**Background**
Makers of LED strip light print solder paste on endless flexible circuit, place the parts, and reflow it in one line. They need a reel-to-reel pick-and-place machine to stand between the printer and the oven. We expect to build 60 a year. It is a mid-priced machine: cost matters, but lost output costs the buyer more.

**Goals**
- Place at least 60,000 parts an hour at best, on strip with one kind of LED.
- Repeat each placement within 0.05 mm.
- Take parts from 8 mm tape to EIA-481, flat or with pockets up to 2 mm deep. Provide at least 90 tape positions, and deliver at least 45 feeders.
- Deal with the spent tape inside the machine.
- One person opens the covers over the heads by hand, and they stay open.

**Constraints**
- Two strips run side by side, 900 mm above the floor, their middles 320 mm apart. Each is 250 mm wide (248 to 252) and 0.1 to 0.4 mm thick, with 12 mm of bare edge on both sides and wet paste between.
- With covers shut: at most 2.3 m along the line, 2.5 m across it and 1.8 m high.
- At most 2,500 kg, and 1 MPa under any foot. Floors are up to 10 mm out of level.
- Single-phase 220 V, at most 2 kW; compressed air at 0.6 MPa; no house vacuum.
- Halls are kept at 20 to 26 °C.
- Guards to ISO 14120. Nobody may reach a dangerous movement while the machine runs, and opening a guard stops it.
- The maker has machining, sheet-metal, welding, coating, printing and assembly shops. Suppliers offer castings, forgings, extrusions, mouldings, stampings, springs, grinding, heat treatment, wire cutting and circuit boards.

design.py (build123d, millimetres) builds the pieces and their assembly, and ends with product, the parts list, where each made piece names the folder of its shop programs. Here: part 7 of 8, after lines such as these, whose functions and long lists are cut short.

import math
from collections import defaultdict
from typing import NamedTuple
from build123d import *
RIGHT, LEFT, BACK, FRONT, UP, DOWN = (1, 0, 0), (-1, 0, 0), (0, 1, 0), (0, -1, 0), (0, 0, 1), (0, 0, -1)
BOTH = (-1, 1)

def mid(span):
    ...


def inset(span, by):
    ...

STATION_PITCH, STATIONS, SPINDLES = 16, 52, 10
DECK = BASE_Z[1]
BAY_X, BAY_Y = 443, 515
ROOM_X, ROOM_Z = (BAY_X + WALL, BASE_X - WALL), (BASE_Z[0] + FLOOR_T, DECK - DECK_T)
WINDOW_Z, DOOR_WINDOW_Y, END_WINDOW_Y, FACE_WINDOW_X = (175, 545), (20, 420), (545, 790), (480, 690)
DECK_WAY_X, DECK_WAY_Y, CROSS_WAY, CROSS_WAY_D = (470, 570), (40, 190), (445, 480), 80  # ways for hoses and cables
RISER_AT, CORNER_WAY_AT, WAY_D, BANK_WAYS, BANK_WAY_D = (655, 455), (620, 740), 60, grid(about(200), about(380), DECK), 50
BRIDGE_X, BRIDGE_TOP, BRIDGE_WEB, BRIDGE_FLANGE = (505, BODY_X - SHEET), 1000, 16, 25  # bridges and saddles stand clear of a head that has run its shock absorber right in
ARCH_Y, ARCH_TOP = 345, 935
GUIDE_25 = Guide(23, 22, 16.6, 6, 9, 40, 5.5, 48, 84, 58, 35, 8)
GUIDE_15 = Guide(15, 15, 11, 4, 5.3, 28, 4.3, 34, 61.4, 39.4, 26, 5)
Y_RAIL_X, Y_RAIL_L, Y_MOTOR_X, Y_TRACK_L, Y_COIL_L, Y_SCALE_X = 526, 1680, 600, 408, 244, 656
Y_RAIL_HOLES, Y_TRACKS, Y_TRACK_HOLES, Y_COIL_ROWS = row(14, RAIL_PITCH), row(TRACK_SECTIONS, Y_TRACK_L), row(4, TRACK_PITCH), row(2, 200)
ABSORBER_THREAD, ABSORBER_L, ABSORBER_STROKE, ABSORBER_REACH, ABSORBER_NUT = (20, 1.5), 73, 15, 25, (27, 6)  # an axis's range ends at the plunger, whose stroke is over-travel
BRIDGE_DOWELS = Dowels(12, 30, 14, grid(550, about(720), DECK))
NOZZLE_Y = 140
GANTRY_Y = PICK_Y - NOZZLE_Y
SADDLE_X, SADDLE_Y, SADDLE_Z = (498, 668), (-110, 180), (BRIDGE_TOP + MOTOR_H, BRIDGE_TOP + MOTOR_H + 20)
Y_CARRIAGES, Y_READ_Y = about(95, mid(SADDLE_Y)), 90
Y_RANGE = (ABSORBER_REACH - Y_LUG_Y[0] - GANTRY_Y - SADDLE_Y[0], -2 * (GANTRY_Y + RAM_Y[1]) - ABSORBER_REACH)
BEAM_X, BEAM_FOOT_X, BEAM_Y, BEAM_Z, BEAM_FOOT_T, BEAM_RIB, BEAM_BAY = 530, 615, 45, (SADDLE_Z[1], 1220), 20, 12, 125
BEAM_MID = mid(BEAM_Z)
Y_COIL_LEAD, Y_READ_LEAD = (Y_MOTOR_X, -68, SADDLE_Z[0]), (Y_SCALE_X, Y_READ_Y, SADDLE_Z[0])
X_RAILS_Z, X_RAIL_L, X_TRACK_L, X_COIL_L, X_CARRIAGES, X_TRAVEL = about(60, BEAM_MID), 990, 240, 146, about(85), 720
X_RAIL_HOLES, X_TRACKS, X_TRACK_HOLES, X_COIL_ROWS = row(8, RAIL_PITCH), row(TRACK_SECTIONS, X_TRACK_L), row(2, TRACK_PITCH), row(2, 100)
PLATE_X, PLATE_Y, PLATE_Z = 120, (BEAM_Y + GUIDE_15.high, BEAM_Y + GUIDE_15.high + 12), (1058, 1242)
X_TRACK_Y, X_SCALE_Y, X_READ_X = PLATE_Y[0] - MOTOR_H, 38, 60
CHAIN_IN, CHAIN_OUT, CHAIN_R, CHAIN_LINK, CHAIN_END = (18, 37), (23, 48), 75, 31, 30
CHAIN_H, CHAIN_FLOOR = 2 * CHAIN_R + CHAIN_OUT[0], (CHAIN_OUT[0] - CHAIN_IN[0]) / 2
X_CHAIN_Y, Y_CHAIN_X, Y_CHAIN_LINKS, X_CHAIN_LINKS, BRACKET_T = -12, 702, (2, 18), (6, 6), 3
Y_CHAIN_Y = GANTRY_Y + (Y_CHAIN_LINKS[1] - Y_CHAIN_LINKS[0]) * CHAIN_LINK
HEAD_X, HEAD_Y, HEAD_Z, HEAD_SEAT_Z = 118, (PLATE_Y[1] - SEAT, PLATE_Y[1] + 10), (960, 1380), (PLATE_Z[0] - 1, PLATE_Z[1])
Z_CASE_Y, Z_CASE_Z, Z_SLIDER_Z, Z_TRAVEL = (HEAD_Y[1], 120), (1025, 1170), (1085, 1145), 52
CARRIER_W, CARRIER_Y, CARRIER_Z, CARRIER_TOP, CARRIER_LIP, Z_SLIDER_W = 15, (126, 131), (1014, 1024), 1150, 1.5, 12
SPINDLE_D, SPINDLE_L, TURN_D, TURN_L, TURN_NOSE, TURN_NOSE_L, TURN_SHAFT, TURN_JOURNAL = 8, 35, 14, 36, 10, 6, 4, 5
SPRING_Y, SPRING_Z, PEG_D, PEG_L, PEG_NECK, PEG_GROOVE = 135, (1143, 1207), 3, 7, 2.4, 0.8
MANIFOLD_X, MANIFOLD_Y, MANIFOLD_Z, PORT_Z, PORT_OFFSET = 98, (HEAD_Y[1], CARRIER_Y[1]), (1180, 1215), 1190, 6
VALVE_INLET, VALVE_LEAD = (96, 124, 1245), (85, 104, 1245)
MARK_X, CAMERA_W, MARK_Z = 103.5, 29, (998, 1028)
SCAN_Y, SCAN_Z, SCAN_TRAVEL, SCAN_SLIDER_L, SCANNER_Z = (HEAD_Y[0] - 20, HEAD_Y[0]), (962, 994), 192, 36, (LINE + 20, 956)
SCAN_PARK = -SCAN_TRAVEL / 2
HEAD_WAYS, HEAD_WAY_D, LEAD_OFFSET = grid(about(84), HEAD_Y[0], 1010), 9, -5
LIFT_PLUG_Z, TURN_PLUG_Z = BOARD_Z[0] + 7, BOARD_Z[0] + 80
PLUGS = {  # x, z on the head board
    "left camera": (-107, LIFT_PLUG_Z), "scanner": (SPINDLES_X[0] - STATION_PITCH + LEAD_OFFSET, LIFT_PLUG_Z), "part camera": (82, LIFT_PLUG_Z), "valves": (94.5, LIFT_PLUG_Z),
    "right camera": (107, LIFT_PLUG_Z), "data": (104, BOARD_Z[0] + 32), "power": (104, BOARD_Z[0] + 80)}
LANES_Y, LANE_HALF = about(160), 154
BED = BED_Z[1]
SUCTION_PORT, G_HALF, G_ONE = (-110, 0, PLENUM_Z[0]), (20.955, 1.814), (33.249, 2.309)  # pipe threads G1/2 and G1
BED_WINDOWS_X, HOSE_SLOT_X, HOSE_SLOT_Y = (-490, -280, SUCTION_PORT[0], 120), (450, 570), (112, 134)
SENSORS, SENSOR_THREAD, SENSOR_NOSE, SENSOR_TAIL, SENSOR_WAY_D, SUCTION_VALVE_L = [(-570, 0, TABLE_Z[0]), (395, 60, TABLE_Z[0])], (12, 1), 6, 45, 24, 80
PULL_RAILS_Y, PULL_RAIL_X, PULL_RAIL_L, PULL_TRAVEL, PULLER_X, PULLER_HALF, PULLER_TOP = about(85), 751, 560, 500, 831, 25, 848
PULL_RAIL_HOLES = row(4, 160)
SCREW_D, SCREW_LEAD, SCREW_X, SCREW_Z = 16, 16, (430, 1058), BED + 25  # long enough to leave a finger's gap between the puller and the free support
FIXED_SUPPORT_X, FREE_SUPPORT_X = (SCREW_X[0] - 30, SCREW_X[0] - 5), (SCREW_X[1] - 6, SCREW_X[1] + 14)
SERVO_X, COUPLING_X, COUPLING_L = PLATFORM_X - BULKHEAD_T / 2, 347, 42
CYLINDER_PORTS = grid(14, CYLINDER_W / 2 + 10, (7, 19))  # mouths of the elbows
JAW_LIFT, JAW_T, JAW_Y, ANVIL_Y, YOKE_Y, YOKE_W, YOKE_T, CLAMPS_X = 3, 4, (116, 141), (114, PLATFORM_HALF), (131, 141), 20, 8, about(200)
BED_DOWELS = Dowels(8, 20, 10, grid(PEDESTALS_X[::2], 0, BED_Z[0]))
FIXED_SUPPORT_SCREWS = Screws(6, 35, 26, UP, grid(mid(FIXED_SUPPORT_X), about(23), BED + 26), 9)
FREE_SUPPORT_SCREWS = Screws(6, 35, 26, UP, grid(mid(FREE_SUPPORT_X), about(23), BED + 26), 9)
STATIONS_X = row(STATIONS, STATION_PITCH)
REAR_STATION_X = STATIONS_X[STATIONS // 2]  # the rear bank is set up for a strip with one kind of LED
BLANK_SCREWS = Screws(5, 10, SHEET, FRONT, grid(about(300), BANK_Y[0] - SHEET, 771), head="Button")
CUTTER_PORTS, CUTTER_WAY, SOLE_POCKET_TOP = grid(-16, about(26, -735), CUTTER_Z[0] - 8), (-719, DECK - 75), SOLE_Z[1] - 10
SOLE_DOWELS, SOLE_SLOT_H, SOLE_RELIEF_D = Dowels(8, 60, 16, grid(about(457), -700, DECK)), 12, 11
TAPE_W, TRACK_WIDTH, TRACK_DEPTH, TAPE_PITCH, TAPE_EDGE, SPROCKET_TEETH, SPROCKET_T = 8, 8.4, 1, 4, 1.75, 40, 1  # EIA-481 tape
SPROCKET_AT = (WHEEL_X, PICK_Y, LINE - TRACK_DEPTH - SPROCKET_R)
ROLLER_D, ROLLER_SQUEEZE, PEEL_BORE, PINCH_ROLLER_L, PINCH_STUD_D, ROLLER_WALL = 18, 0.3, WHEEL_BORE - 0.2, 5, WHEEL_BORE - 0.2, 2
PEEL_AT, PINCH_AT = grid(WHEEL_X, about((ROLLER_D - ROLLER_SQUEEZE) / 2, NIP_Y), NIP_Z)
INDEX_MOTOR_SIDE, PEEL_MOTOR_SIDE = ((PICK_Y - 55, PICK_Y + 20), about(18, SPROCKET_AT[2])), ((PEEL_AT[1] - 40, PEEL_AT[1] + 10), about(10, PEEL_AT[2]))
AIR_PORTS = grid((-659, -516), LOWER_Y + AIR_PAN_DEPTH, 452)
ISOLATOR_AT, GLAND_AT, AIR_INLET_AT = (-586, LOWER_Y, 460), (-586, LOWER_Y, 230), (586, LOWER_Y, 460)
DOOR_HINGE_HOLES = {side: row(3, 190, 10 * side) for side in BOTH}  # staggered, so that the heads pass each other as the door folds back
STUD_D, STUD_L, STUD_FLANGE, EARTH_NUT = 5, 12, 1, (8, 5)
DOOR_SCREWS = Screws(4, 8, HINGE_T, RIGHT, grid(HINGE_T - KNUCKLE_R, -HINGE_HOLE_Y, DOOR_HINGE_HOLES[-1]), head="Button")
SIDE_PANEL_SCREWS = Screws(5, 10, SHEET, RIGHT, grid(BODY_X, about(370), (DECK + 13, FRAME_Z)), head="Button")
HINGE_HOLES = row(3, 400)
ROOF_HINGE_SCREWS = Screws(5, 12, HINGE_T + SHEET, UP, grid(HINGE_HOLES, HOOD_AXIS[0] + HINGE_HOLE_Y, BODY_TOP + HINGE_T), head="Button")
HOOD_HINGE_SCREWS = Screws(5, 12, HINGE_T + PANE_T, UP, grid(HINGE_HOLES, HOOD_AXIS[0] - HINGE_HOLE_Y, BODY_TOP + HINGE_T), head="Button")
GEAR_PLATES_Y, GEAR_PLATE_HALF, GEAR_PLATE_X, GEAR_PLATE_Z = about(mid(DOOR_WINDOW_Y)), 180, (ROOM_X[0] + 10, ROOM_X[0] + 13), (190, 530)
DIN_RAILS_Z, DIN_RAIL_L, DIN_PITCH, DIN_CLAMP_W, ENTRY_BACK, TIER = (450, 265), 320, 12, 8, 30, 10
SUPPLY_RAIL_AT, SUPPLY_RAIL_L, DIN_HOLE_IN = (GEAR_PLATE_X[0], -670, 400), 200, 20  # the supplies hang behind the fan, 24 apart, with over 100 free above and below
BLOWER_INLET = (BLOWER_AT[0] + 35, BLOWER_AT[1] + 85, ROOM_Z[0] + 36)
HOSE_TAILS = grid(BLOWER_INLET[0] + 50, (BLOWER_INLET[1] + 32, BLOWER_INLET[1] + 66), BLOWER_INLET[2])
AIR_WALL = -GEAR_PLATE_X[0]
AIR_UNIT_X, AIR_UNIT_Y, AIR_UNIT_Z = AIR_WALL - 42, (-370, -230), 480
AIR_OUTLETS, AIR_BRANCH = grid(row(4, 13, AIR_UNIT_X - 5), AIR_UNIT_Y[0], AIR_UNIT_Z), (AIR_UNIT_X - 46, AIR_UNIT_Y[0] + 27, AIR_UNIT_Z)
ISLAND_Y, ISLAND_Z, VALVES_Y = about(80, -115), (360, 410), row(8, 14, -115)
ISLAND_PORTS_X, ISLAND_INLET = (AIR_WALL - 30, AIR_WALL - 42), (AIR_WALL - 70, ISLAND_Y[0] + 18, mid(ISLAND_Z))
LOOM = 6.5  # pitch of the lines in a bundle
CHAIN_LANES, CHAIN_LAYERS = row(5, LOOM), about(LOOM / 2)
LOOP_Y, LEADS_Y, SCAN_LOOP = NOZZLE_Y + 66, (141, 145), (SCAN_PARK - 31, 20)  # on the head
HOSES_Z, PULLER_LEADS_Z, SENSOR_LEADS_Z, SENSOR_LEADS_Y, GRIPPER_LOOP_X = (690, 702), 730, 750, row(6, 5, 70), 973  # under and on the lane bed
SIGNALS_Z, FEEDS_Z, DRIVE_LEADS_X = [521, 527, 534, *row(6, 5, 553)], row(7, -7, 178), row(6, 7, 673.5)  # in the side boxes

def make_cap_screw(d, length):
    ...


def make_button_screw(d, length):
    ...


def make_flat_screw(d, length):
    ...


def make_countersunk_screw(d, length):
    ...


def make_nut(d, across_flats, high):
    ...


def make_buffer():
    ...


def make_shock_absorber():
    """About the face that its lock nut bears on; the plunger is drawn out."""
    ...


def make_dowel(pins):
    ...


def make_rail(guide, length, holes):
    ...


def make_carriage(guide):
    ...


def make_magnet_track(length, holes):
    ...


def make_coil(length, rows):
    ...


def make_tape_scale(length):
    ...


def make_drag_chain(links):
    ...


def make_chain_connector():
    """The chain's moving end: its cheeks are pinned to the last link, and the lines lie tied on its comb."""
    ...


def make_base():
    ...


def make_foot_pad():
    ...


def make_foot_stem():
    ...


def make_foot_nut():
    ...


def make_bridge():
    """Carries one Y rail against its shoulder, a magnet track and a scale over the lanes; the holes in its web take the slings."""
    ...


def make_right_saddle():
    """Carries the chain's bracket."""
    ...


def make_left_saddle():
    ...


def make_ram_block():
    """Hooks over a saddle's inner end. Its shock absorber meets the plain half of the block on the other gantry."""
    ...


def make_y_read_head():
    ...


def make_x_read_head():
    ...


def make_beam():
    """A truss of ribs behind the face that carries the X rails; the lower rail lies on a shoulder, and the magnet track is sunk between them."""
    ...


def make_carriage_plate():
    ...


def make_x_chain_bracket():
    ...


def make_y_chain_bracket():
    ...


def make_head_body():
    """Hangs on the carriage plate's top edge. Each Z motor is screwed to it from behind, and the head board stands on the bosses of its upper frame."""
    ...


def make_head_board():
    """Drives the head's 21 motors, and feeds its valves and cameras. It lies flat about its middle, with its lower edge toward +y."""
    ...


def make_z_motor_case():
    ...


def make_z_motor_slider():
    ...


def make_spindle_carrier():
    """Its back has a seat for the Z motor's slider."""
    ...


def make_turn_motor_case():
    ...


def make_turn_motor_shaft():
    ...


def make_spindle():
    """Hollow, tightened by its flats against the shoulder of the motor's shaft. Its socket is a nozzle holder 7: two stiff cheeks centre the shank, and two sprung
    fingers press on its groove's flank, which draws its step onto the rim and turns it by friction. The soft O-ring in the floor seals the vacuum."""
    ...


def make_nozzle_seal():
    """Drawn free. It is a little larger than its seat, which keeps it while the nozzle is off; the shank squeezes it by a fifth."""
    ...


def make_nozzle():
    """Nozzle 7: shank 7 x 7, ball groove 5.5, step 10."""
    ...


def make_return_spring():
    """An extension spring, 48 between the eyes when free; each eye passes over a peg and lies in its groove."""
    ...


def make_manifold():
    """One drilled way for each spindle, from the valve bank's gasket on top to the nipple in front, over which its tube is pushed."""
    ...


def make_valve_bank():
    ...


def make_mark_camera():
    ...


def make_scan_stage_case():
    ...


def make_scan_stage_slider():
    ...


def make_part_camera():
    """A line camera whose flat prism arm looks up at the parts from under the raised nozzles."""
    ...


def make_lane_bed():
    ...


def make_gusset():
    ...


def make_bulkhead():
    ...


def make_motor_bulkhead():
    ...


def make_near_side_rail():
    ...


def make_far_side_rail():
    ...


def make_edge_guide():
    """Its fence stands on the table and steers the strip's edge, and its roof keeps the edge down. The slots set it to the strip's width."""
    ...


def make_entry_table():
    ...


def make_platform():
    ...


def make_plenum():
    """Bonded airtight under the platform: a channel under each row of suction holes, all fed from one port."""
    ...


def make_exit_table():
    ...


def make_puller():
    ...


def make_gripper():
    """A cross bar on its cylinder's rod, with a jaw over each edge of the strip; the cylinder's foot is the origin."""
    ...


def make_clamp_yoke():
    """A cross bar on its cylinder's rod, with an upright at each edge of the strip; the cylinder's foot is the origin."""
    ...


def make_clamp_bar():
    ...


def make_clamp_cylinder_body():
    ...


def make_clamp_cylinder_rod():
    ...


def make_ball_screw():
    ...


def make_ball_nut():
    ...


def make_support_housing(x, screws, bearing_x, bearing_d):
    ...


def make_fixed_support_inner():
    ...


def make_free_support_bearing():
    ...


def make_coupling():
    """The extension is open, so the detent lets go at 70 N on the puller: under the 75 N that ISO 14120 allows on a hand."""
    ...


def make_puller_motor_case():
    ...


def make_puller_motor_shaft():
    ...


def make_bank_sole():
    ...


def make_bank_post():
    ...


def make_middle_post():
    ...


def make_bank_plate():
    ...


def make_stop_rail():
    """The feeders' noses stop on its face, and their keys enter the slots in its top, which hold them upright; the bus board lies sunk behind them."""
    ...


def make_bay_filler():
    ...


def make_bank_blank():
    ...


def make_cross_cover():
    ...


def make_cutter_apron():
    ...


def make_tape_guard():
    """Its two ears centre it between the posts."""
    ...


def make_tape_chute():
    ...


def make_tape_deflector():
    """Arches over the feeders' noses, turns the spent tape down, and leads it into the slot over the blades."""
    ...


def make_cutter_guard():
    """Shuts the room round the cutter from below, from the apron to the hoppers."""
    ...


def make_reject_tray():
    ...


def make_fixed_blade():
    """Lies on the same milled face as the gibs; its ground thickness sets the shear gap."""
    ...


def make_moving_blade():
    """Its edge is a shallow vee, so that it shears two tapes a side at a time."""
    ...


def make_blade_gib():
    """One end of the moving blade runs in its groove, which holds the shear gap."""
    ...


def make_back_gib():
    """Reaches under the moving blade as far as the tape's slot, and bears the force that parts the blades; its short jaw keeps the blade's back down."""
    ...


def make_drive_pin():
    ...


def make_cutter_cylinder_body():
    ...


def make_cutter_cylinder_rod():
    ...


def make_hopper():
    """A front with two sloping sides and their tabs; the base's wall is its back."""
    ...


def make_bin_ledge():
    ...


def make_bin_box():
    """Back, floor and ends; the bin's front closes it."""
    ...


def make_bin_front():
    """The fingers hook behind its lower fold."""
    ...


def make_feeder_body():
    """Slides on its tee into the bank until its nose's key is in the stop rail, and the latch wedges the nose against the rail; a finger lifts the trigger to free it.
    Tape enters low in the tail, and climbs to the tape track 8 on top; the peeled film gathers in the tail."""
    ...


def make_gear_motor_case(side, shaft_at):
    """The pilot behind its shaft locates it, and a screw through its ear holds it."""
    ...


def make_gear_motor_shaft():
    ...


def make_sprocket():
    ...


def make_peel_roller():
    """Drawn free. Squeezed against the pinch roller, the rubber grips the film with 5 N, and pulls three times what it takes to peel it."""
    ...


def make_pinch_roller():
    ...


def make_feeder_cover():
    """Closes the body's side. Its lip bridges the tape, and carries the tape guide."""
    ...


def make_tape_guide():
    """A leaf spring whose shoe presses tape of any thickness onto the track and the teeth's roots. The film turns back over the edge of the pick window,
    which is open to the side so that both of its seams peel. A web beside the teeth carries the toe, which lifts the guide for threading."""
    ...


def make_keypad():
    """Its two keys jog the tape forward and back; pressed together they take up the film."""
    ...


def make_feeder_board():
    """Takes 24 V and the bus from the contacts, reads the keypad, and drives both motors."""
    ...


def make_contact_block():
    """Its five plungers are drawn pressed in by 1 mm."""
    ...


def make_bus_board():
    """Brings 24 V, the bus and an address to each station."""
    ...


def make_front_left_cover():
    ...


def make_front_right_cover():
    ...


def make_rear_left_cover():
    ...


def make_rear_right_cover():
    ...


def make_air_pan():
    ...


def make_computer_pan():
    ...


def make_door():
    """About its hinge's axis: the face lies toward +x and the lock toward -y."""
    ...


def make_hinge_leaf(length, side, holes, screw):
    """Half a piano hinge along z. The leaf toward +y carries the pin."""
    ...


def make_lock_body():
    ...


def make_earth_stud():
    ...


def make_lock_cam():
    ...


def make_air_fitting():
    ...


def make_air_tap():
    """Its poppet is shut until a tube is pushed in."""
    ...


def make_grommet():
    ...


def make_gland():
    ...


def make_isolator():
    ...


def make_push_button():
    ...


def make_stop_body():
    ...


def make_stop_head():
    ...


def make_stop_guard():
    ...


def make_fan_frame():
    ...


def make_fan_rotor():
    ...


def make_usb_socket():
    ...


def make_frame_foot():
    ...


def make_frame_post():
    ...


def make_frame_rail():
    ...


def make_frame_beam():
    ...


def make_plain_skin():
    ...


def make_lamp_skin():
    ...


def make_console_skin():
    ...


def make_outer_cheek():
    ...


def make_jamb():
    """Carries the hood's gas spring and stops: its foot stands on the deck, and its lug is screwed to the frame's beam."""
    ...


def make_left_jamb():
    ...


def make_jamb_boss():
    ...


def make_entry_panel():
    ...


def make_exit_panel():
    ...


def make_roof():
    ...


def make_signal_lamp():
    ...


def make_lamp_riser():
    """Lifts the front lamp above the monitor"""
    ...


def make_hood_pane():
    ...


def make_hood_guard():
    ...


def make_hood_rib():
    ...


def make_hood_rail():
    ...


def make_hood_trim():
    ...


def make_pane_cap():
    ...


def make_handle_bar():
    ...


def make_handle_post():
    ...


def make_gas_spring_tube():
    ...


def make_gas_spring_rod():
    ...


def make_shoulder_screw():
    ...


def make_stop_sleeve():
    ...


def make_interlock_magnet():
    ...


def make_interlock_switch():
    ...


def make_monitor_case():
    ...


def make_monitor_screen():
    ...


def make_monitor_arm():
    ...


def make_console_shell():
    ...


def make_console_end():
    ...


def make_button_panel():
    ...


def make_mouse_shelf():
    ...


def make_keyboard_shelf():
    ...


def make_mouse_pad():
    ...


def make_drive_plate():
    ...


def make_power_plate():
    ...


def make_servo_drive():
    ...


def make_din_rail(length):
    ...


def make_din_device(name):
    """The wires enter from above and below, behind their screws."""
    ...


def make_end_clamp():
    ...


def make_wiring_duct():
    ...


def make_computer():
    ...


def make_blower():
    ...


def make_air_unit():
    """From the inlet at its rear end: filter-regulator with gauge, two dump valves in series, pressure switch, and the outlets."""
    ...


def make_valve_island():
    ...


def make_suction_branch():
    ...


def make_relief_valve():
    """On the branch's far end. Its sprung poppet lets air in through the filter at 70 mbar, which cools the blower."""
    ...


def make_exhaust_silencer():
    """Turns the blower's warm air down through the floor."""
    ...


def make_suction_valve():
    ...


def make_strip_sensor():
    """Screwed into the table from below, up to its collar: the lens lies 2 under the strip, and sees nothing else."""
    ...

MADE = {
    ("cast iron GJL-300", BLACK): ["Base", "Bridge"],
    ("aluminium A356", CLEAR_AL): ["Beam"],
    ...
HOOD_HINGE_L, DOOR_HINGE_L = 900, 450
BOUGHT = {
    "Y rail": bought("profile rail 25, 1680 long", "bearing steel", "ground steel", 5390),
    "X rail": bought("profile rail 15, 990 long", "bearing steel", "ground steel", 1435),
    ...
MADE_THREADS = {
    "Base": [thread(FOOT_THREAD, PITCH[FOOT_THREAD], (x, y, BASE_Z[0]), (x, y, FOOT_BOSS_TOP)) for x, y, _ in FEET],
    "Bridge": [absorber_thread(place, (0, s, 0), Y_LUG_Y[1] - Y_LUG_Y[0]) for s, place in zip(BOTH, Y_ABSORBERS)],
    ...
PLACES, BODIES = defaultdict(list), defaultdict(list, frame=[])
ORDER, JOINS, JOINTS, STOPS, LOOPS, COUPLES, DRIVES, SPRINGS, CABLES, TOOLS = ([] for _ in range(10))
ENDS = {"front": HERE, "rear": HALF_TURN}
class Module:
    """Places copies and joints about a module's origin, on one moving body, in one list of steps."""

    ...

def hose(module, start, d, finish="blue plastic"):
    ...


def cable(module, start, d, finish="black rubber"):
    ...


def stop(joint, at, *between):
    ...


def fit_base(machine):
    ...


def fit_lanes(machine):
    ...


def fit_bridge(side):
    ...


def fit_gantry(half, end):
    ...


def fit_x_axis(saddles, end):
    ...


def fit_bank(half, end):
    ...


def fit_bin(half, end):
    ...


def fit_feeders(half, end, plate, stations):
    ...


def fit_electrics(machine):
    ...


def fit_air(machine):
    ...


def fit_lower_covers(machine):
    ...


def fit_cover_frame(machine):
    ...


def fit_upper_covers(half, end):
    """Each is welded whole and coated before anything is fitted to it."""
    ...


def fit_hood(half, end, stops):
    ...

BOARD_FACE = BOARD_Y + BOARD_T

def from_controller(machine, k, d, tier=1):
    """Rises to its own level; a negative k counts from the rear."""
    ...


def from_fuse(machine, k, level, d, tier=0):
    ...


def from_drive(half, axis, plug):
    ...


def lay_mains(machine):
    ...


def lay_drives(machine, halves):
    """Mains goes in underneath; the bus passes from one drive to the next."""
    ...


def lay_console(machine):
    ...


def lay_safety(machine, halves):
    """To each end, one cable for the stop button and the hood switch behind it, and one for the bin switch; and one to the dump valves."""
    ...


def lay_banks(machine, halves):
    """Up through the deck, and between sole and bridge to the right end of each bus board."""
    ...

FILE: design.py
def lay_spindle(station, lift):
    """The vacuum tube and the turn motor's lead hang in a loop that is long enough for the stroke."""
    top = CARRIER_Z[1] + TURN_L
    tube = hose(station, (PORT_OFFSET, MANIFOLD_Y[1] + PEG_L, PORT_Z), 4)
    lead = cable(station, (LEAD_OFFSET, BOARD_FACE, TURN_PLUG_Z), 2).to(y=LEADS_Y[1]).to(z=PORT_Z)
    for line, x, z in ((tube, 0, top + 8), (lead, LEAD_OFFSET, top)):
        line.to(y=LOOP_Y, r=tube.radius).on(lift).to(z=top + 65, r=tube.radius).to(x, NOZZLE_Y, top + 33, r=tube.radius).end(z=z)
    cable(station, (LEAD_OFFSET, BOARD_FACE, LIFT_PLUG_Z), 2.5).to(y=LEADS_Y[0]).to(z=Z_CASE_Z[1] - 7).end(y=Z_CASE_Y[1])


def lay_head(head, scanner):
    def from_board(plug, d):
        return cable(head, (PLUGS[plug][0], BOARD_FACE, PLUGS[plug][1]), d)

    (left, _, way), (right, *_) = HEAD_WAYS
    for plug in ("left camera", "right camera"):
        from_board(plug, 4).to(y=BOARD_FACE + 13).end(z=MARK_Z[1])
    from_board("valves", 3).to(y=BOARD_FACE + 13).to(y=VALVE_LEAD[1], z=VALVE_LEAD[2]).end(*VALVE_LEAD)
    from_board("scanner", 3).to(y=LEADS_Y[0]).to(x=left, z=way).to(y=mid(SCAN_Y)).end(z=SCAN_Z[1])
    camera = from_board("part camera", 3).to(y=LEADS_Y[0]).to(x=right, z=way).to(y=SCAN_LOOP[1]).to(x=SCAN_LOOP[0], r=30).to(z=way - 60, r=30)
    camera.on(scanner).to(x=SCAN_PARK + 9).end(y=30)


def through_y_chain(line, half, gantry, u, v):
    """From under the riser, up the bridge's pocket and round the chain: u across it, v toward the middle of its bend."""
    radius, level, bend = CHAIN_R - v, BRIDGE_TOP + CHAIN_H / 2, Y_CHAIN_Y + Y_CHAIN_LINKS[0] * CHAIN_LINK
    line.on(half).to(z=DECK + 100, r=60).to(x=Y_CHAIN_X + u, z=ARCH_TOP - 80, r=60).to(z=level - radius, r=60)
    return line.to(y=bend + radius, r=radius).to(z=level + radius, r=radius).on(gantry)


def through_x_chain(line, head, u):
    """From the Y chain's end, behind the beam's foot, along its top and round the X chain."""
    low, radius = BEAM_Z[1] + 8, CHAIN_R - 1
    line.to(y=-CHAIN_END - CHAIN_R - u, r=60).to(x=BEAM_FOOT_X - 15, r=60).to(x=BEAM_X - 20, z=low, r=60).to(x=BEAM_X - 70 - u / 2, r=60).to(BEAM_X - 170 - u / 2, X_CHAIN_Y - u, r=60)
    return line.to(x=-X_CHAIN_LINKS[0] * CHAIN_LINK - radius, r=radius).to(z=low + 2 * radius, r=radius).on(head)


def lay_gantry(half, end, power, data, air):
    """The head's power, data and air arrive under the riser; they and the X axis's two cables lie in the Y chain's outer layer."""
    gantry, head, (outer, inner) = half.at(Pos(0, GANTRY_Y, 0)).on(f"{end} y"), half.at(Pos(0, GANTRY_Y, 0)).on(f"{end} x"), CHAIN_LAYERS
    lanes = [(u, inner) for u in CHAIN_LANES[1:]] + [(u, outer) for u in CHAIN_LANES[3:]]
    lines = [from_drive(half, axis, plug) for axis in range(3) for plug in ("encoder", "motor")]
    for line, x, (u, v) in zip(lines, DRIVE_LEADS_X, lanes):
        through_y_chain(line.to(x=x).to(y=-RISER_AT[1] - v).to(z=CROSS_WAY[1]).to(x=RISER_AT[0] + u, z=ROOM_Z[1] - 10), half, gantry, u, v)
    right_read, right_coil, left_read, left_coil, x_read, x_coil = lines
    (coil_x, coil_y, foot), back, over = Y_COIL_LEAD, -BEAM_Y - 4, SADDLE_Z[1] + 15
    right_read.to(y=coil_y + LOOM).to(x=Y_SCALE_X, z=over).to(y=Y_READ_Y).end(z=foot)
    right_coil.to(y=coil_y).to(x=coil_x).end(z=foot)
    left_read.to(y=coil_y - LOOM).to(x=BEAM_X + 50).to(BEAM_X - 30, back, BEAM_MID + LOOM).to(x=-BEAM_FOOT_X).to(x=-Y_SCALE_X, z=over).to(y=Y_READ_Y).end(z=foot)
    left_coil.to(y=coil_y - 2 * LOOM).to(x=BEAM_X + 50).to(BEAM_X - 50, back, BEAM_MID - LOOM).to(x=-BEAM_X).to(x=-coil_x, y=coil_y).end(z=foot)
    for line, u in zip((power, data, air), CHAIN_LANES):
        through_y_chain(line.on(half).to(RISER_AT[0] + u, -RISER_AT[1] - outer), half, gantry, u, outer)
    for line, u in zip((power, data, air, x_read, x_coil), CHAIN_LANES):
        through_x_chain(line, head, u)
    for line, plug, beside in ((power, "power", HEAD_X + 22), (data, "data", HEAD_X + 22 + LOOM)):
        line.to(x=beside).to(y=BOARD_FACE + 34, z=PLUGS[plug][1]).to(x=PLUGS[plug][0]).end(y=BOARD_FACE)
    air.to(x=HEAD_X + air.radius + LOOM).to(y=VALVE_INLET[1], z=VALVE_INLET[2]).end(*VALVE_INLET)
    x_read.to(x=X_READ_X + 40).to(y=X_SCALE_Y + 14, z=BEAM_Z[1] + 9).end(x=X_READ_X + 18)
    x_coil.to(x=PLATE_X + 8).to(y=PLATE_Y[0] - 7, z=PLATE_Z[1]).to(z=BEAM_MID + 25).end(x=X_COIL_L / 2)


def lay_head_supplies(machine, halves):
    (cross, level), y = CROSS_WAY, RISER_AT[1] + CHAIN_LAYERS[0]
    lay_gantry(halves["front"], "front",
               from_fuse(machine, 0, 4, 6).to(y=25 - cross).to(z=SIGNALS_Z[2] + 12),
               from_controller(machine, 2, 6).to(y=-y),
               hose(machine, AIR_OUTLETS[3], 6).to(y=-y))
    lay_gantry(halves["rear"], "rear",
               from_fuse(machine, 3, 3, 6).to(y=y).to(z=level),
               from_controller(machine, -1, 6).to(y=y + 16).to(z=level - 8).to(x=-ROOM_X[0]),
               hose(machine, AIR_OUTLETS[0], 6).to(y=-cross).to(x=-RISER_AT[0]))


def lay_air_supply(machine):
    (cross, level), tail = CROSS_WAY, 16
    inlet = hose(machine, (-AIR_INLET_AT[0], -AIR_INLET_AT[1] - tail, AIR_INLET_AT[2]), 6).to(y=800).to(y=620, z=WINDOW_Z[1] - 15).to(y=100)
    inlet.to(AIR_UNIT_X - 120, -60, AIR_UNIT_Z).to(y=AIR_UNIT_Y[1] + 60).to(x=AIR_UNIT_X).end(y=AIR_UNIT_Y[1])
    hose(machine, AIR_BRANCH, 6).to(x=AIR_BRANCH[0] - 60).to(y=ISLAND_INLET[1], z=ISLAND_INLET[2]).end(*ISLAND_INLET)
    for outlet, (x, y, z) in zip(AIR_OUTLETS[1:3], AIR_PORTS):
        hose(machine, outlet, 6).to(y=-BAY_Y - 40).to(x, -800, z).end(y=y + tail)
    from_controller(machine, 0, 4).to(y=-cross - 15).to(x=GEAR_PLATE_X[0], z=level + 20).to(x=AIR_UNIT_X - 25).to(y=AIR_BRANCH[1], z=AIR_UNIT_Z + 55).end(z=AIR_UNIT_Z + 20)
    from_controller(machine, 1, 5).to(y=-cross - 25).to(x=GEAR_PLATE_X[0], z=level + 20).to(x=AIR_WALL - 16).to(z=mid(ISLAND_Z)).end(y=ISLAND_Y[0] + 12)
    for start, y, corner, z in zip(HOSE_TAILS, LANES_Y, (-420, -340), (BLOWER_INLET[2], 470)):  # the rear one passes a hole in the deck's rib
        hose(machine, start, 25, "grey plastic").to(x=corner).to(SUCTION_PORT[0], y, z).end(z=SUCTION_PORT[2] - SUCTION_VALVE_L)


def from_valve(machine, station, d):
    return [hose(machine, (x, station, ISLAND_Z[1] + 8), d) for x in ISLAND_PORTS_X]


def lay_cutters(machine, halves):
    (cross, level), (way_y, way_z) = CROSS_WAY, CUTTER_WAY
    front = [line.to(z=way_z + 20).to(y=AIR_UNIT_Y[0]).to(y=-cross, z=way_z) for line in from_valve(machine, VALVES_Y[0], 6)]
    rear = [line.to(z=level + 25).to(y=cross + s * 4).to(x=520 - s * 4).to(y=BAY_Y + 20).to(y=BAY_Y + 110, z=way_z) for line, s in zip(from_valve(machine, VALVES_Y[-1], 6), BOTH)]
    for half, lines in zip(halves.values(), (front[::-1], rear)):
        for line, s, (x, y, z) in zip(lines, BOTH, CUTTER_PORTS):
            line.on(half).to(y=way_y + s * 4).to(x=100 - BAY_X).to(x - 90, y, z).end(x=x)


def lay_lane(machine, half, end, side):
    """The valves' stations and the controller's inputs lie mirrored for the two lanes."""
    lane = machine.at(Pos(0, side * LANES_Y[1], 0))
    *clamps, gripper = VALVES_Y[::-side][1:4]
    for k, (dx, dy, dz) in enumerate(CYLINDER_PORTS):
        for station, x in zip(clamps, CLAMPS_X):
            foot = x - dx - 46 - 12 * k
            from_valve(machine, station, 4)[k].on(lane).to(z=HOSES_Z[k]).to(x=foot - 100).to(foot, -dy).to(z=BED + dz).end(x=x - dx)
        foot = HOSE_SLOT_X[0] + 20 - 12 * k
        line = from_valve(machine, gripper, 4)[k].on(lane).to(z=HOSES_Z[k]).to(x=foot - 200 - 50 * side).to(foot, HOSE_SLOT_Y[0] + 5 + 6 * k).to(z=BED + 3)
        line.to(x=GRIPPER_LOOP_X + 6 * k).to(y=dy, z=PULLER_TOP + dz).on(lane.on(f"{end} puller")).end(x=PULLER_X + dx)  # a loop that rolls on the bed
    for plug, k in (("motor", 0), ("encoder", 1)):
        beside = 50 + 8 * k
        line = from_drive(half, 3, plug).to(x=DRIVE_LEADS_X[4 - k]).to(y=LANES_Y[0] + beside, z=WINDOW_Z[1] + 5).to(x=mid(DECK_WAY_X)).to(z=PULLER_LEADS_Z)
        line.on(lane).to(x=BED_WINDOWS_X[-1] + 35).to(z=BED + 8).to(x=SERVO_X - 70 + 16 * k).to(z=SCREW_Z + 23).end(y=-side * 8)
    entry, valve, leaving = (from_controller(machine, 3 + k, 4).to(y=SENSOR_LEADS_Y[k]).to(z=SENSOR_LEADS_Z).on(lane) for k in range(6)[::side][3:])
    for line, (x, y, z) in zip((entry, leaving), SENSORS):
        line.to(x=x).to(y=y).end(z=z - SENSOR_TAIL)
    valve.to(x=SUCTION_PORT[0] + 30).to(y=56).to(x=SUCTION_PORT[0], z=SUCTION_PORT[2] - 25).end(y=42)


def fit_machine():
    machine = Module()
    halves = {end: machine.at(turn) for end, turn in ENDS.items()}
    fit_base(machine)
    fit_lanes(machine)
    for half in halves.values():
        fit_bridge(half)
    plates = {end: fit_bank(half, end) for end, half in halves.items()}
    fronts = []
    for end, half in halves.items():
        gantry, front = fit_gantry(half, end)
        fronts.append(front)
        fit_x_axis(gantry, end)
    for end in ENDS:  # the controller keeps the gantries apart; their shock absorbers are the last stop
        stop(f"{end} y", Y_RANGE[1], fronts[0][1], fronts[1][0])
    fit_electrics(machine)
    fit_air(machine)
    lay_mains(machine)
    lay_drives(machine, halves)
    lay_console(machine)
    lay_safety(machine, halves)
    lay_banks(machine, halves)
    lay_air_supply(machine)
    lay_head_supplies(machine, halves)
    lay_cutters(machine, halves)
    for (end, half), side in zip(halves.items(), BOTH):
        lay_lane(machine, half, end, side)
    fit_lower_covers(machine)
    fit_cover_frame(machine)
    for half, panel in zip(halves.values(), ("Exit panel", "Entry panel")):
        half.put(panel, RIGHT, travel=500)
        half.screw(SIDE_PANEL_SCREWS)
    machine.put("Roof", UP)
    for end, half in halves.items():
        fit_hood(half, end, fit_upper_covers(half, end))
        if end == "rear":
            half.put("Bank blank", FRONT, travel=100)
            half.screw(BLANK_SCREWS)
        fit_feeders(half, end, plates[end], STATIONS_X if end == "front" else [REAR_STATION_X])
        fit_bin(half, end)


def copies(name, piece):
    return [place * piece for place in PLACES[name]]


def both(**joints):
    return {f"{end} {name}": value for name, value in joints.items() for end in ENDS}


def spindles(move, value, which=range(1, SPINDLES + 1)):
    return {f"{end} spindle {k} {move}": value for k in which for end in ENDS}


def one_pocket(end, which):
    turns = {"": 360 / SPROCKET_TEETH, " peel": 360 * TAPE_PITCH / (math.pi * ROLLER_D)}
    return {f"{end} feeder {k}{wheel}": turn for k in which for wheel, turn in turns.items()}


if __name__ == "__main__":
    fit_machine()
    assembly = Compound(children=[
        *copies("Base", make_base()),  # Base
        *copies("Foot pad", make_foot_pad()),  # Foot pad
        *copies("Foot stem", make_foot_stem()),  # Foot stem
        *copies("Foot nut", make_foot_nut()),  # Foot nut
        *copies("Lane bed", make_lane_bed()),  # Lane bed
        *copies("Gusset", make_gusset()),  # Gusset
        *copies("Near side rail", make_near_side_rail()),  # Near side rail
        *copies("Bulkhead", make_bulkhead()),  # Bulkhead
        *copies("Motor bulkhead", make_motor_bulkhead()),  # Motor bulkhead
        *copies("Far side rail", make_far_side_rail()),  # Far side rail
        *copies("Puller rail", make_rail(GUIDE_15, PULL_RAIL_L, PULL_RAIL_HOLES)),  # Puller rail
        *copies("Carriage 15", make_carriage(GUIDE_15)),  # Carriage 15
        *copies("Buffer", make_buffer()),  # Buffer
        *copies("Shock absorber", make_shock_absorber()),  # Shock absorber
        *copies("Absorber nut", make_nut(ABSORBER_THREAD[0], *ABSORBER_NUT)),  # Absorber nut
        *copies("Ram block", make_ram_block()),  # Ram block
        *copies("Puller", make_puller()),  # Puller
        *copies("Ball nut", make_ball_nut()),  # Ball nut
        *copies("Ball screw", make_ball_screw()),  # Ball screw
        *copies("Fixed support housing", make_support_housing(FIXED_SUPPORT_X, FIXED_SUPPORT_SCREWS, inset(FIXED_SUPPORT_X, 4), 28)),  # Fixed support housing
        *copies("Fixed support inner", make_fixed_support_inner()),  # Fixed support inner
        *copies("Free support housing", make_support_housing(FREE_SUPPORT_X, FREE_SUPPORT_SCREWS, inset(FREE_SUPPORT_X, 6), 26)),  # Free support housing
        *copies("Free support bearing", make_free_support_bearing()),  # Free support bearing
        *copies("Coupling", make_coupling()),  # Coupling
        *copies("Puller motor case", make_puller_motor_case()),  # Puller motor case
        *copies("Puller motor shaft", make_puller_motor_shaft()),  # Puller motor shaft
        *copies("Clamp cylinder body", make_clamp_cylinder_body()),  # Clamp cylinder body
        *copies("Clamp cylinder rod", make_clamp_cylinder_rod()),  # Clamp cylinder rod
        *copies("Gripper", make_gripper()),  # Gripper
        *copies("Clamp yoke", make_clamp_yoke()),  # Clamp yoke
        *copies("Platform", make_platform()),  # Platform
        *copies("Plenum", make_plenum()),  # Plenum
        *copies("Entry table", make_entry_table()),  # Entry table
        *copies("Exit table", make_exit_table()),  # Exit table
        *copies("Clamp bar", make_clamp_bar()),  # Clamp bar
        *copies("Edge guide", make_edge_guide()),  # Edge guide
        *copies("Bridge", make_bridge()),  # Bridge
        *copies("Y rail", make_rail(GUIDE_25, Y_RAIL_L, Y_RAIL_HOLES)),  # Y rail
        *copies("Y magnet track", make_magnet_track(Y_TRACK_L, Y_TRACK_HOLES)),  # Y magnet track
        *copies("Y scale", make_tape_scale(Y_RAIL_L)),  # Y scale
        *copies("Hopper", make_hopper()),  # Hopper
        *copies("Bin ledge", make_bin_ledge()),  # Bin ledge
        *copies("Bank sole", make_bank_sole()),  # Bank sole
        *copies("Fixed blade", make_fixed_blade()),  # Fixed blade
        *copies("Cutter apron", make_cutter_apron()),  # Cutter apron
        *copies("Cutter cylinder body", make_cutter_cylinder_body()),  # Cutter cylinder body
        *copies("Cutter cylinder rod", make_cutter_cylinder_rod()),  # Cutter cylinder rod
        *copies("Moving blade", make_moving_blade()),  # Moving blade
        *copies("Blade gib", make_blade_gib()),  # Blade gib
        *copies("Back gib", make_back_gib()),  # Back gib
        *copies("Drive pin", make_drive_pin()),  # Drive pin
        *copies("Cutter guard", make_cutter_guard()),  # Cutter guard
        *copies("Bank post", make_bank_post()),  # Bank post
        *copies("Middle post", make_middle_post()),  # Middle post
        *copies("Bank plate", make_bank_plate()),  # Bank plate
        *copies("Stop rail", make_stop_rail()),  # Stop rail
        *copies("Bus board", make_bus_board()),  # Bus board
        *copies("Tape guard", make_tape_guard()),  # Tape guard
        *copies("Tape chute", make_tape_chute()),  # Tape chute
        *copies("Tape deflector", make_tape_deflector()),  # Tape deflector
        *copies("Cross cover", make_cross_cover()),  # Cross cover
        *copies("Reject tray", make_reject_tray()),  # Reject tray
        *copies("Carriage 25", make_carriage(GUIDE_25)),  # Carriage 25
        *copies("Y coil", make_coil(Y_COIL_L, Y_COIL_ROWS)),  # Y coil
        *copies("Left saddle", make_left_saddle()),  # Left saddle
        *copies("Y read head", make_y_read_head()),  # Y read head
        *copies("Right saddle", make_right_saddle()),  # Right saddle
        *copies("Y drag chain", make_drag_chain(Y_CHAIN_LINKS)),  # Y drag chain
        *copies("Y chain connector", make_chain_connector()),  # Y chain connector
        *copies("Y chain bracket", make_y_chain_bracket()),  # Y chain bracket
        *copies("Beam", make_beam()),  # Beam
        *copies("X rail", make_rail(GUIDE_15, X_RAIL_L, X_RAIL_HOLES)),  # X rail
        *copies("X magnet track", make_magnet_track(X_TRACK_L, X_TRACK_HOLES)),  # X magnet track
        *copies("X scale", make_tape_scale(X_RAIL_L)),  # X scale
        *copies("X coil", make_coil(X_COIL_L, X_COIL_ROWS)),  # X coil
        *copies("Carriage plate", make_carriage_plate()),  # Carriage plate
        *copies("X read head", make_x_read_head()),  # X read head
        *copies("X chain bracket", make_x_chain_bracket()),  # X chain bracket
        *copies("X drag chain", make_drag_chain(X_CHAIN_LINKS)),  # X drag chain
        *copies("X chain connector", make_chain_connector()),  # X chain connector
        *copies("Head body", make_head_body()),  # Head body
        *copies("Z motor case", make_z_motor_case()),  # Z motor case
        *copies("Z motor slider", make_z_motor_slider()),  # Z motor slider
        *copies("Mark camera", make_mark_camera()),  # Mark camera
        *copies("Manifold", make_manifold()),  # Manifold
        *copies("Valve bank", make_valve_bank()),  # Valve bank
        *copies("Spindle carrier", make_spindle_carrier()),  # Spindle carrier
        *copies("Turn motor case", make_turn_motor_case()),  # Turn motor case
        *copies("Turn motor shaft", make_turn_motor_shaft()),  # Turn motor shaft
        *copies("Spindle", make_spindle()),  # Spindle
        *copies("Nozzle seal", make_nozzle_seal()),  # Nozzle seal
        *copies("Nozzle", make_nozzle()),  # Nozzle
        *copies("Return spring", make_return_spring()),  # Return spring
        *copies("Scan stage case", make_scan_stage_case()),  # Scan stage case
        *copies("Scan stage slider", make_scan_stage_slider()),  # Scan stage slider

        *copies("Part camera", make_part_camera()),  # Part camera
        *copies("Drive plate", make_drive_plate()),  # Drive plate
        *copies("Servo drive", make_servo_drive()),  # Servo drive
        *copies("Power plate", make_power_plate()),  # Power plate
        *copies("DIN rail", make_din_rail(DIN_RAIL_L)),  # DIN rail
        *copies("Short DIN rail", make_din_rail(SUPPLY_RAIL_L)),  # Short DIN rail
        *copies("Breaker", make_din_device("Breaker")),  # Breaker
        *copies("Mains filter", make_din_device("Mains filter")),  # Mains filter
        *copies("Contactor", make_din_device("Contactor")),  # Contactor
        *copies("Safety relay", make_din_device("Safety relay")),  # Safety relay
        *copies("Motion controller", make_din_device("Motion controller")),  # Motion controller
        *copies("Supply 24 V", make_din_device("Supply 24 V")),  # Supply 24 V
        *copies("Supply 36 V", make_din_device("Supply 36 V")),  # Supply 36 V
        *copies("Terminal row", make_din_device("Terminal row")),  # Terminal row
        *copies("Fuse row", make_din_device("Fuse row")),  # Fuse row
        *copies("Motor switch", make_din_device("Motor switch")),  # Motor switch
        *copies("End clamp", make_end_clamp()),  # End clamp
        *copies("Wiring duct", make_wiring_duct()),  # Wiring duct
        *copies("Computer", make_computer()),  # Computer
        *copies("Blower", make_blower()),  # Blower
        *copies("Suction branch", make_suction_branch()),  # Suction branch
        *copies("Relief valve", make_relief_valve()),  # Relief valve
        *copies("Exhaust silencer", make_exhaust_silencer()),  # Exhaust silencer
        *copies("Suction valve", make_suction_valve()),  # Suction valve
        *copies("Air unit", make_air_unit()),  # Air unit
        *copies("Valve island", make_valve_island()),  # Valve island
        *copies("Strip sensor", make_strip_sensor()),  # Strip sensor
        *copies("Head board", make_head_board()),  # Head board
        *copies("Front left cover", make_front_left_cover()),  # Front left cover
        *copies("Air pan", make_air_pan()),  # Air pan
        *copies("Air fitting", make_air_fitting()),  # Air fitting
        *copies("Air tap", make_air_tap()),  # Air tap
        *copies("Panel nut M10", make_nut(10, 13, 3)),  # Panel nut M10
        *copies("Door", make_door()),  # Door
        *copies("Earth stud", make_earth_stud()),  # Earth stud
        *copies("Earth nut", make_nut(STUD_D, *EARTH_NUT)),  # Earth nut
        *copies("Lock body", make_lock_body()),  # Lock body
        *copies("Panel nut M22", make_nut(22, 25, 3)),  # Panel nut M22
        *copies("Lock cam", make_lock_cam()),  # Lock cam
        *copies("Door hinge fixed leaf", make_hinge_leaf(DOOR_HINGE_L, 1, DOOR_HINGE_HOLES[1], DOOR_SCREWS.d)),  # Door hinge fixed leaf
        *copies("Door hinge moving leaf", make_hinge_leaf(DOOR_HINGE_L, -1, DOOR_HINGE_HOLES[-1], DOOR_SCREWS.d)),  # Door hinge moving leaf
        *copies("Front right cover", make_front_right_cover()),  # Front right cover
        *copies("Computer pan", make_computer_pan()),  # Computer pan
        *copies("Fan frame", make_fan_frame()),  # Fan frame
        *copies("Fan rotor", make_fan_rotor()),  # Fan rotor
        *copies("USB socket", make_usb_socket()),  # USB socket
        *copies("Push button", make_push_button()),  # Push button
        *copies("Rear left cover", make_rear_left_cover()),  # Rear left cover
        *copies("Rear right cover", make_rear_right_cover()),  # Rear right cover
        *copies("Isolator", make_isolator()),  # Isolator
        *copies("Gland", make_gland()),  # Gland
        *copies("Grommet", make_grommet()),  # Grommet
        *copies("Panel nut M16", make_nut(16, 20, 3)),  # Panel nut M16
        *copies("Frame rail", make_frame_rail()),  # Frame rail
        *copies("Frame beam", make_frame_beam()),  # Frame beam
        *copies("Frame post", make_frame_post()),  # Frame post
        *copies("Frame foot", make_frame_foot()),  # Frame foot
        *copies("Exit panel", make_exit_panel()),  # Exit panel
        *copies("Entry panel", make_entry_panel()),  # Entry panel
        *copies("Roof", make_roof()),  # Roof
        *copies("Plain skin", make_plain_skin()),  # Plain skin
        *copies("Outer cheek", make_outer_cheek()),  # Outer cheek
        *copies("Jamb", make_jamb()),  # Jamb
        *copies("Left jamb", make_left_jamb()),  # Left jamb
        *copies("Jamb boss", make_jamb_boss()),  # Jamb boss
        *copies("Stop sleeve", make_stop_sleeve()),  # Stop sleeve
        *copies("Bay filler", make_bay_filler()),  # Bay filler
        *copies("Hood switch", make_interlock_switch()),  # Hood switch
        *copies("Console skin", make_console_skin()),  # Console skin
        *copies("Console shell", make_console_shell()),  # Console shell
        *copies("Console end", make_console_end()),  # Console end
        *copies("Button panel", make_button_panel()),  # Button panel
        *copies("Stop guard", make_stop_guard()),  # Stop guard
        *copies("Stop body", make_stop_body()),  # Stop body
        *copies("Stop head", make_stop_head()),  # Stop head
        *copies("Monitor case", make_monitor_case()),  # Monitor case
        *copies("Monitor screen", make_monitor_screen()),  # Monitor screen
        *copies("Monitor arm", make_monitor_arm()),  # Monitor arm
        *copies("Keyboard shelf", make_keyboard_shelf()),  # Keyboard shelf
        *copies("Mouse shelf", make_mouse_shelf()),  # Mouse shelf
        *copies("Mouse pad", make_mouse_pad()),  # Mouse pad
        *copies("Lamp riser", make_lamp_riser()),  # Lamp riser
        *copies("Signal lamp", make_signal_lamp()),  # Signal lamp
        *copies("Gas spring tube", make_gas_spring_tube()),  # Gas spring tube
        *copies("Gas spring rod", make_gas_spring_rod()),  # Gas spring rod
        *copies("Shoulder screw", make_shoulder_screw()),  # Shoulder screw
        *copies("Hood guard", make_hood_guard()),  # Hood guard
        *copies("Hood rib", make_hood_rib()),  # Hood rib
        *copies("Hood rail", make_hood_rail()),  # Hood rail
        *copies("Hood trim", make_hood_trim()),  # Hood trim
        *copies("Hood magnet", make_interlock_magnet()),  # Hood magnet
        *copies("Hood pane", make_hood_pane()),  # Hood pane
        *copies("Pane cap", make_pane_cap()),  # Pane cap
        *copies("Handle post", make_handle_post()),  # Handle post
        *copies("Handle bar", make_handle_bar()),  # Handle bar
        *copies("Hood hinge fixed leaf", make_hinge_leaf(HOOD_HINGE_L, 1, HINGE_HOLES, ROOF_HINGE_SCREWS.d)),  # Hood hinge fixed leaf
        *copies("Hood hinge moving leaf", make_hinge_leaf(HOOD_HINGE_L, -1, HINGE_HOLES, HOOD_HINGE_SCREWS.d)),  # Hood hinge moving leaf
        *copies("Feeder body", make_feeder_body()),  # Feeder body
        *copies("Index motor case", make_gear_motor_case(INDEX_MOTOR_SIDE, SPROCKET_AT)),  # Index motor case
        *copies("Index motor shaft", make_gear_motor_shaft()),  # Index motor shaft
        *copies("Sprocket", make_sprocket()),  # Sprocket
        *copies("Peel motor case", make_gear_motor_case(PEEL_MOTOR_SIDE, PEEL_AT)),  # Peel motor case
        *copies("Peel motor shaft", make_gear_motor_shaft()),  # Peel motor shaft
        *copies("Peel roller", make_peel_roller()),  # Peel roller
        *copies("Pinch roller", make_pinch_roller()),  # Pinch roller
        *copies("Feeder board", make_feeder_board()),  # Feeder board
        *copies("Contact block", make_contact_block()),  # Contact block
        *copies("Feeder cover", make_feeder_cover()),  # Feeder cover
        *copies("Tape guide", make_tape_guide()),  # Tape guide
        *copies("Keypad", make_keypad()),  # Keypad
        *copies("Bin box", make_bin_box()),  # Bin box
        *copies("Bin front", make_bin_front()),  # Bin front
        *copies("Bin switch", make_interlock_switch()),  # Bin switch
        *copies("Bin magnet", make_interlock_magnet()),  # Bin magnet
        *copies("Lamp skin", make_lamp_skin()),  # Lamp skin
        *copies("Bank blank", make_bank_blank()),  # Bank blank
        *copies("Button screw M3x8", make_button_screw(3, 8)),  # Button screw M3x8
        *copies("Button screw M4x8", make_button_screw(4, 8)),  # Button screw M4x8
        *copies("Button screw M4x10", make_button_screw(4, 10)),  # Button screw M4x10
        *copies("Button screw M5x8", make_button_screw(5, 8)),  # Button screw M5x8
        *copies("Button screw M5x10", make_button_screw(5, 10)),  # Button screw M5x10
        *copies("Button screw M5x12", make_button_screw(5, 12)),  # Button screw M5x12
        *copies("Button screw M6x16", make_button_screw(6, 16)),  # Button screw M6x16
        *copies("Cap screw M3x10", make_cap_screw(3, 10)),  # Cap screw M3x10
        *copies("Cap screw M3x20", make_cap_screw(3, 20)),  # Cap screw M3x20
        *copies("Cap screw M4x12", make_cap_screw(4, 12)),  # Cap screw M4x12
        *copies("Cap screw M4x16", make_cap_screw(4, 16)),  # Cap screw M4x16
        *copies("Cap screw M4x20", make_cap_screw(4, 20)),  # Cap screw M4x20
        *copies("Cap screw M5x12", make_cap_screw(5, 12)),  # Cap screw M5x12
        *copies("Cap screw M5x20", make_cap_screw(5, 20)),  # Cap screw M5x20
        *copies("Cap screw M6x16", make_cap_screw(6, 16)),  # Cap screw M6x16
        *copies("Cap screw M6x20", make_cap_screw(6, 20)),  # Cap screw M6x20
        *copies("Cap screw M6x25", make_cap_screw(6, 25)),  # Cap screw M6x25
        *copies("Cap screw M6x35", make_cap_screw(6, 35)),  # Cap screw M6x35
        *copies("Cap screw M6x45", make_cap_screw(6, 45)),  # Cap screw M6x45
        *copies("Cap screw M8x25", make_cap_screw(8, 25)),  # Cap screw M8x25
        *copies("Cap screw M8x35", make_cap_screw(8, 35)),  # Cap screw M8x35
        *copies("Cap screw M8x50", make_cap_screw(8, 50)),  # Cap screw M8x50
        *copies("Cap screw M8x140", make_cap_screw(8, 140)),  # Cap screw M8x140
        *copies("Cap screw M16x55", make_cap_screw(16, 55)),  # Cap screw M16x55
        *copies("Flat screw M3x5", make_flat_screw(3, 5)),  # Flat screw M3x5
        *copies("Countersunk screw M3x5", make_countersunk_screw(3, 5)),  # Countersunk screw M3x5
        *copies("Dowel 8x20", make_dowel(BED_DOWELS)),  # Dowel 8x20
        *copies("Dowel 8x60", make_dowel(SOLE_DOWELS)),  # Dowel 8x60
        *copies("Dowel 12x30", make_dowel(BRIDGE_DOWELS)),  # Dowel 12x30
    ])

    product = {
        "name": "Reel-to-reel high-speed pick-and-place machine",
        "yearly": 60,
        "pieces": {name: {"folder": name.lower().replace(" ", "_"), "material": material, "finish": finish} | ({"threads": MADE_THREADS[name]} if name in MADE_THREADS else {})
                   | ({"flexible": True} if name == "Tape guide" else {})
                   for (material, finish), names in MADE.items() for name in names} | BOUGHT,
        "bodies": BODIES,
        "joins": JOINS,
        "joints": JOINTS,
        "stops": STOPS,
        "loops": LOOPS,
        "couples": COUPLES,
        "springs": SPRINGS,
        "drives": DRIVES,
        "tools": TOOLS,
        # Mains 220 V 7 A: gland, isolator, breaker, filter; from there the 24 V 10 A and 36 V 13 A supplies, and through two poles of both contactors in series the terminal row.
        # From the terminal row, one black cable each: four servo drives, and through the motor switch the blower (220 V 1.5 A).
        # The fuse row takes the 24 V directly, and the 36 V through the third pole of both contactors; its lower level carries 0 V and the feeders' bus.
        # From it, one fuse and one black cable each: both head boards (36 V 3.8 A, fuse 5 A, through the Y and X chains); at 24 V the computer (2.5 A, fuse 4 A), fan (0.1 A, fuse 0.5 A),
        # controller with its valves, sensors and lamps (1.8 A, fuse 3.15 A), safety relay with contactors and dump valves (0.7 A, fuse 1.6 A), and both bus boards (1.7 A in pulses, fuse 2 A).
        # Earth: the cord's core goes to the terminal row, and by one wire each to the power plate and the base. Each lower cover and each door has a wire from its stud to the base.
        # Y coils 4 x 3 A, X coils 2 x 1.6 A, pullers 2 x 0.9 A: each on one axis of a servo drive, by an orange cable; its read head or encoder by a green one.
        # From a head board, one lead each: ten Z motors and the scanner at 36 V, ten turn motors and the valve bank at 24 V, three cameras at 12 V.
        # From a bus board, through a feeder's contacts and board: its index motor (0.13 A), peel motor (0.04 A) and keypad, by one lead each.
        # From the controller, one green cable each: computer, both pairs of drives, both head boards; at 24 V the pressure switch,
        # the valve island, two suction valves, four strip sensors, the six buttons and two lamps. From the computer: monitor (12 V 1.3 A), restart button, USB socket.
        # Yellow cables, two channels in each: both emergency stops, both hood switches and both bin switches lie in series on the safety relay. It drops both dump valves (24 V 0.2 A) by
        # its own cable and calls the controller's quick stop at once; 0.3 s later it drops both contactors, and the enable of the head boards' bridges. It resets only when the contactors'
        # mirror contacts and the valves' sensors have fallen back; the heads then find their references again.
        # Blue hoses: air unit to both valve banks, both self-sealing front taps and the island; island to both ends of four clamp, two gripper and two cutter cylinders.
        # Grey hoses: blower to both suction valves. While the platforms are shut it draws the left box's air through the relief valve, and blows it out under the base.
        "cables": CABLES,
        "order": ORDER,
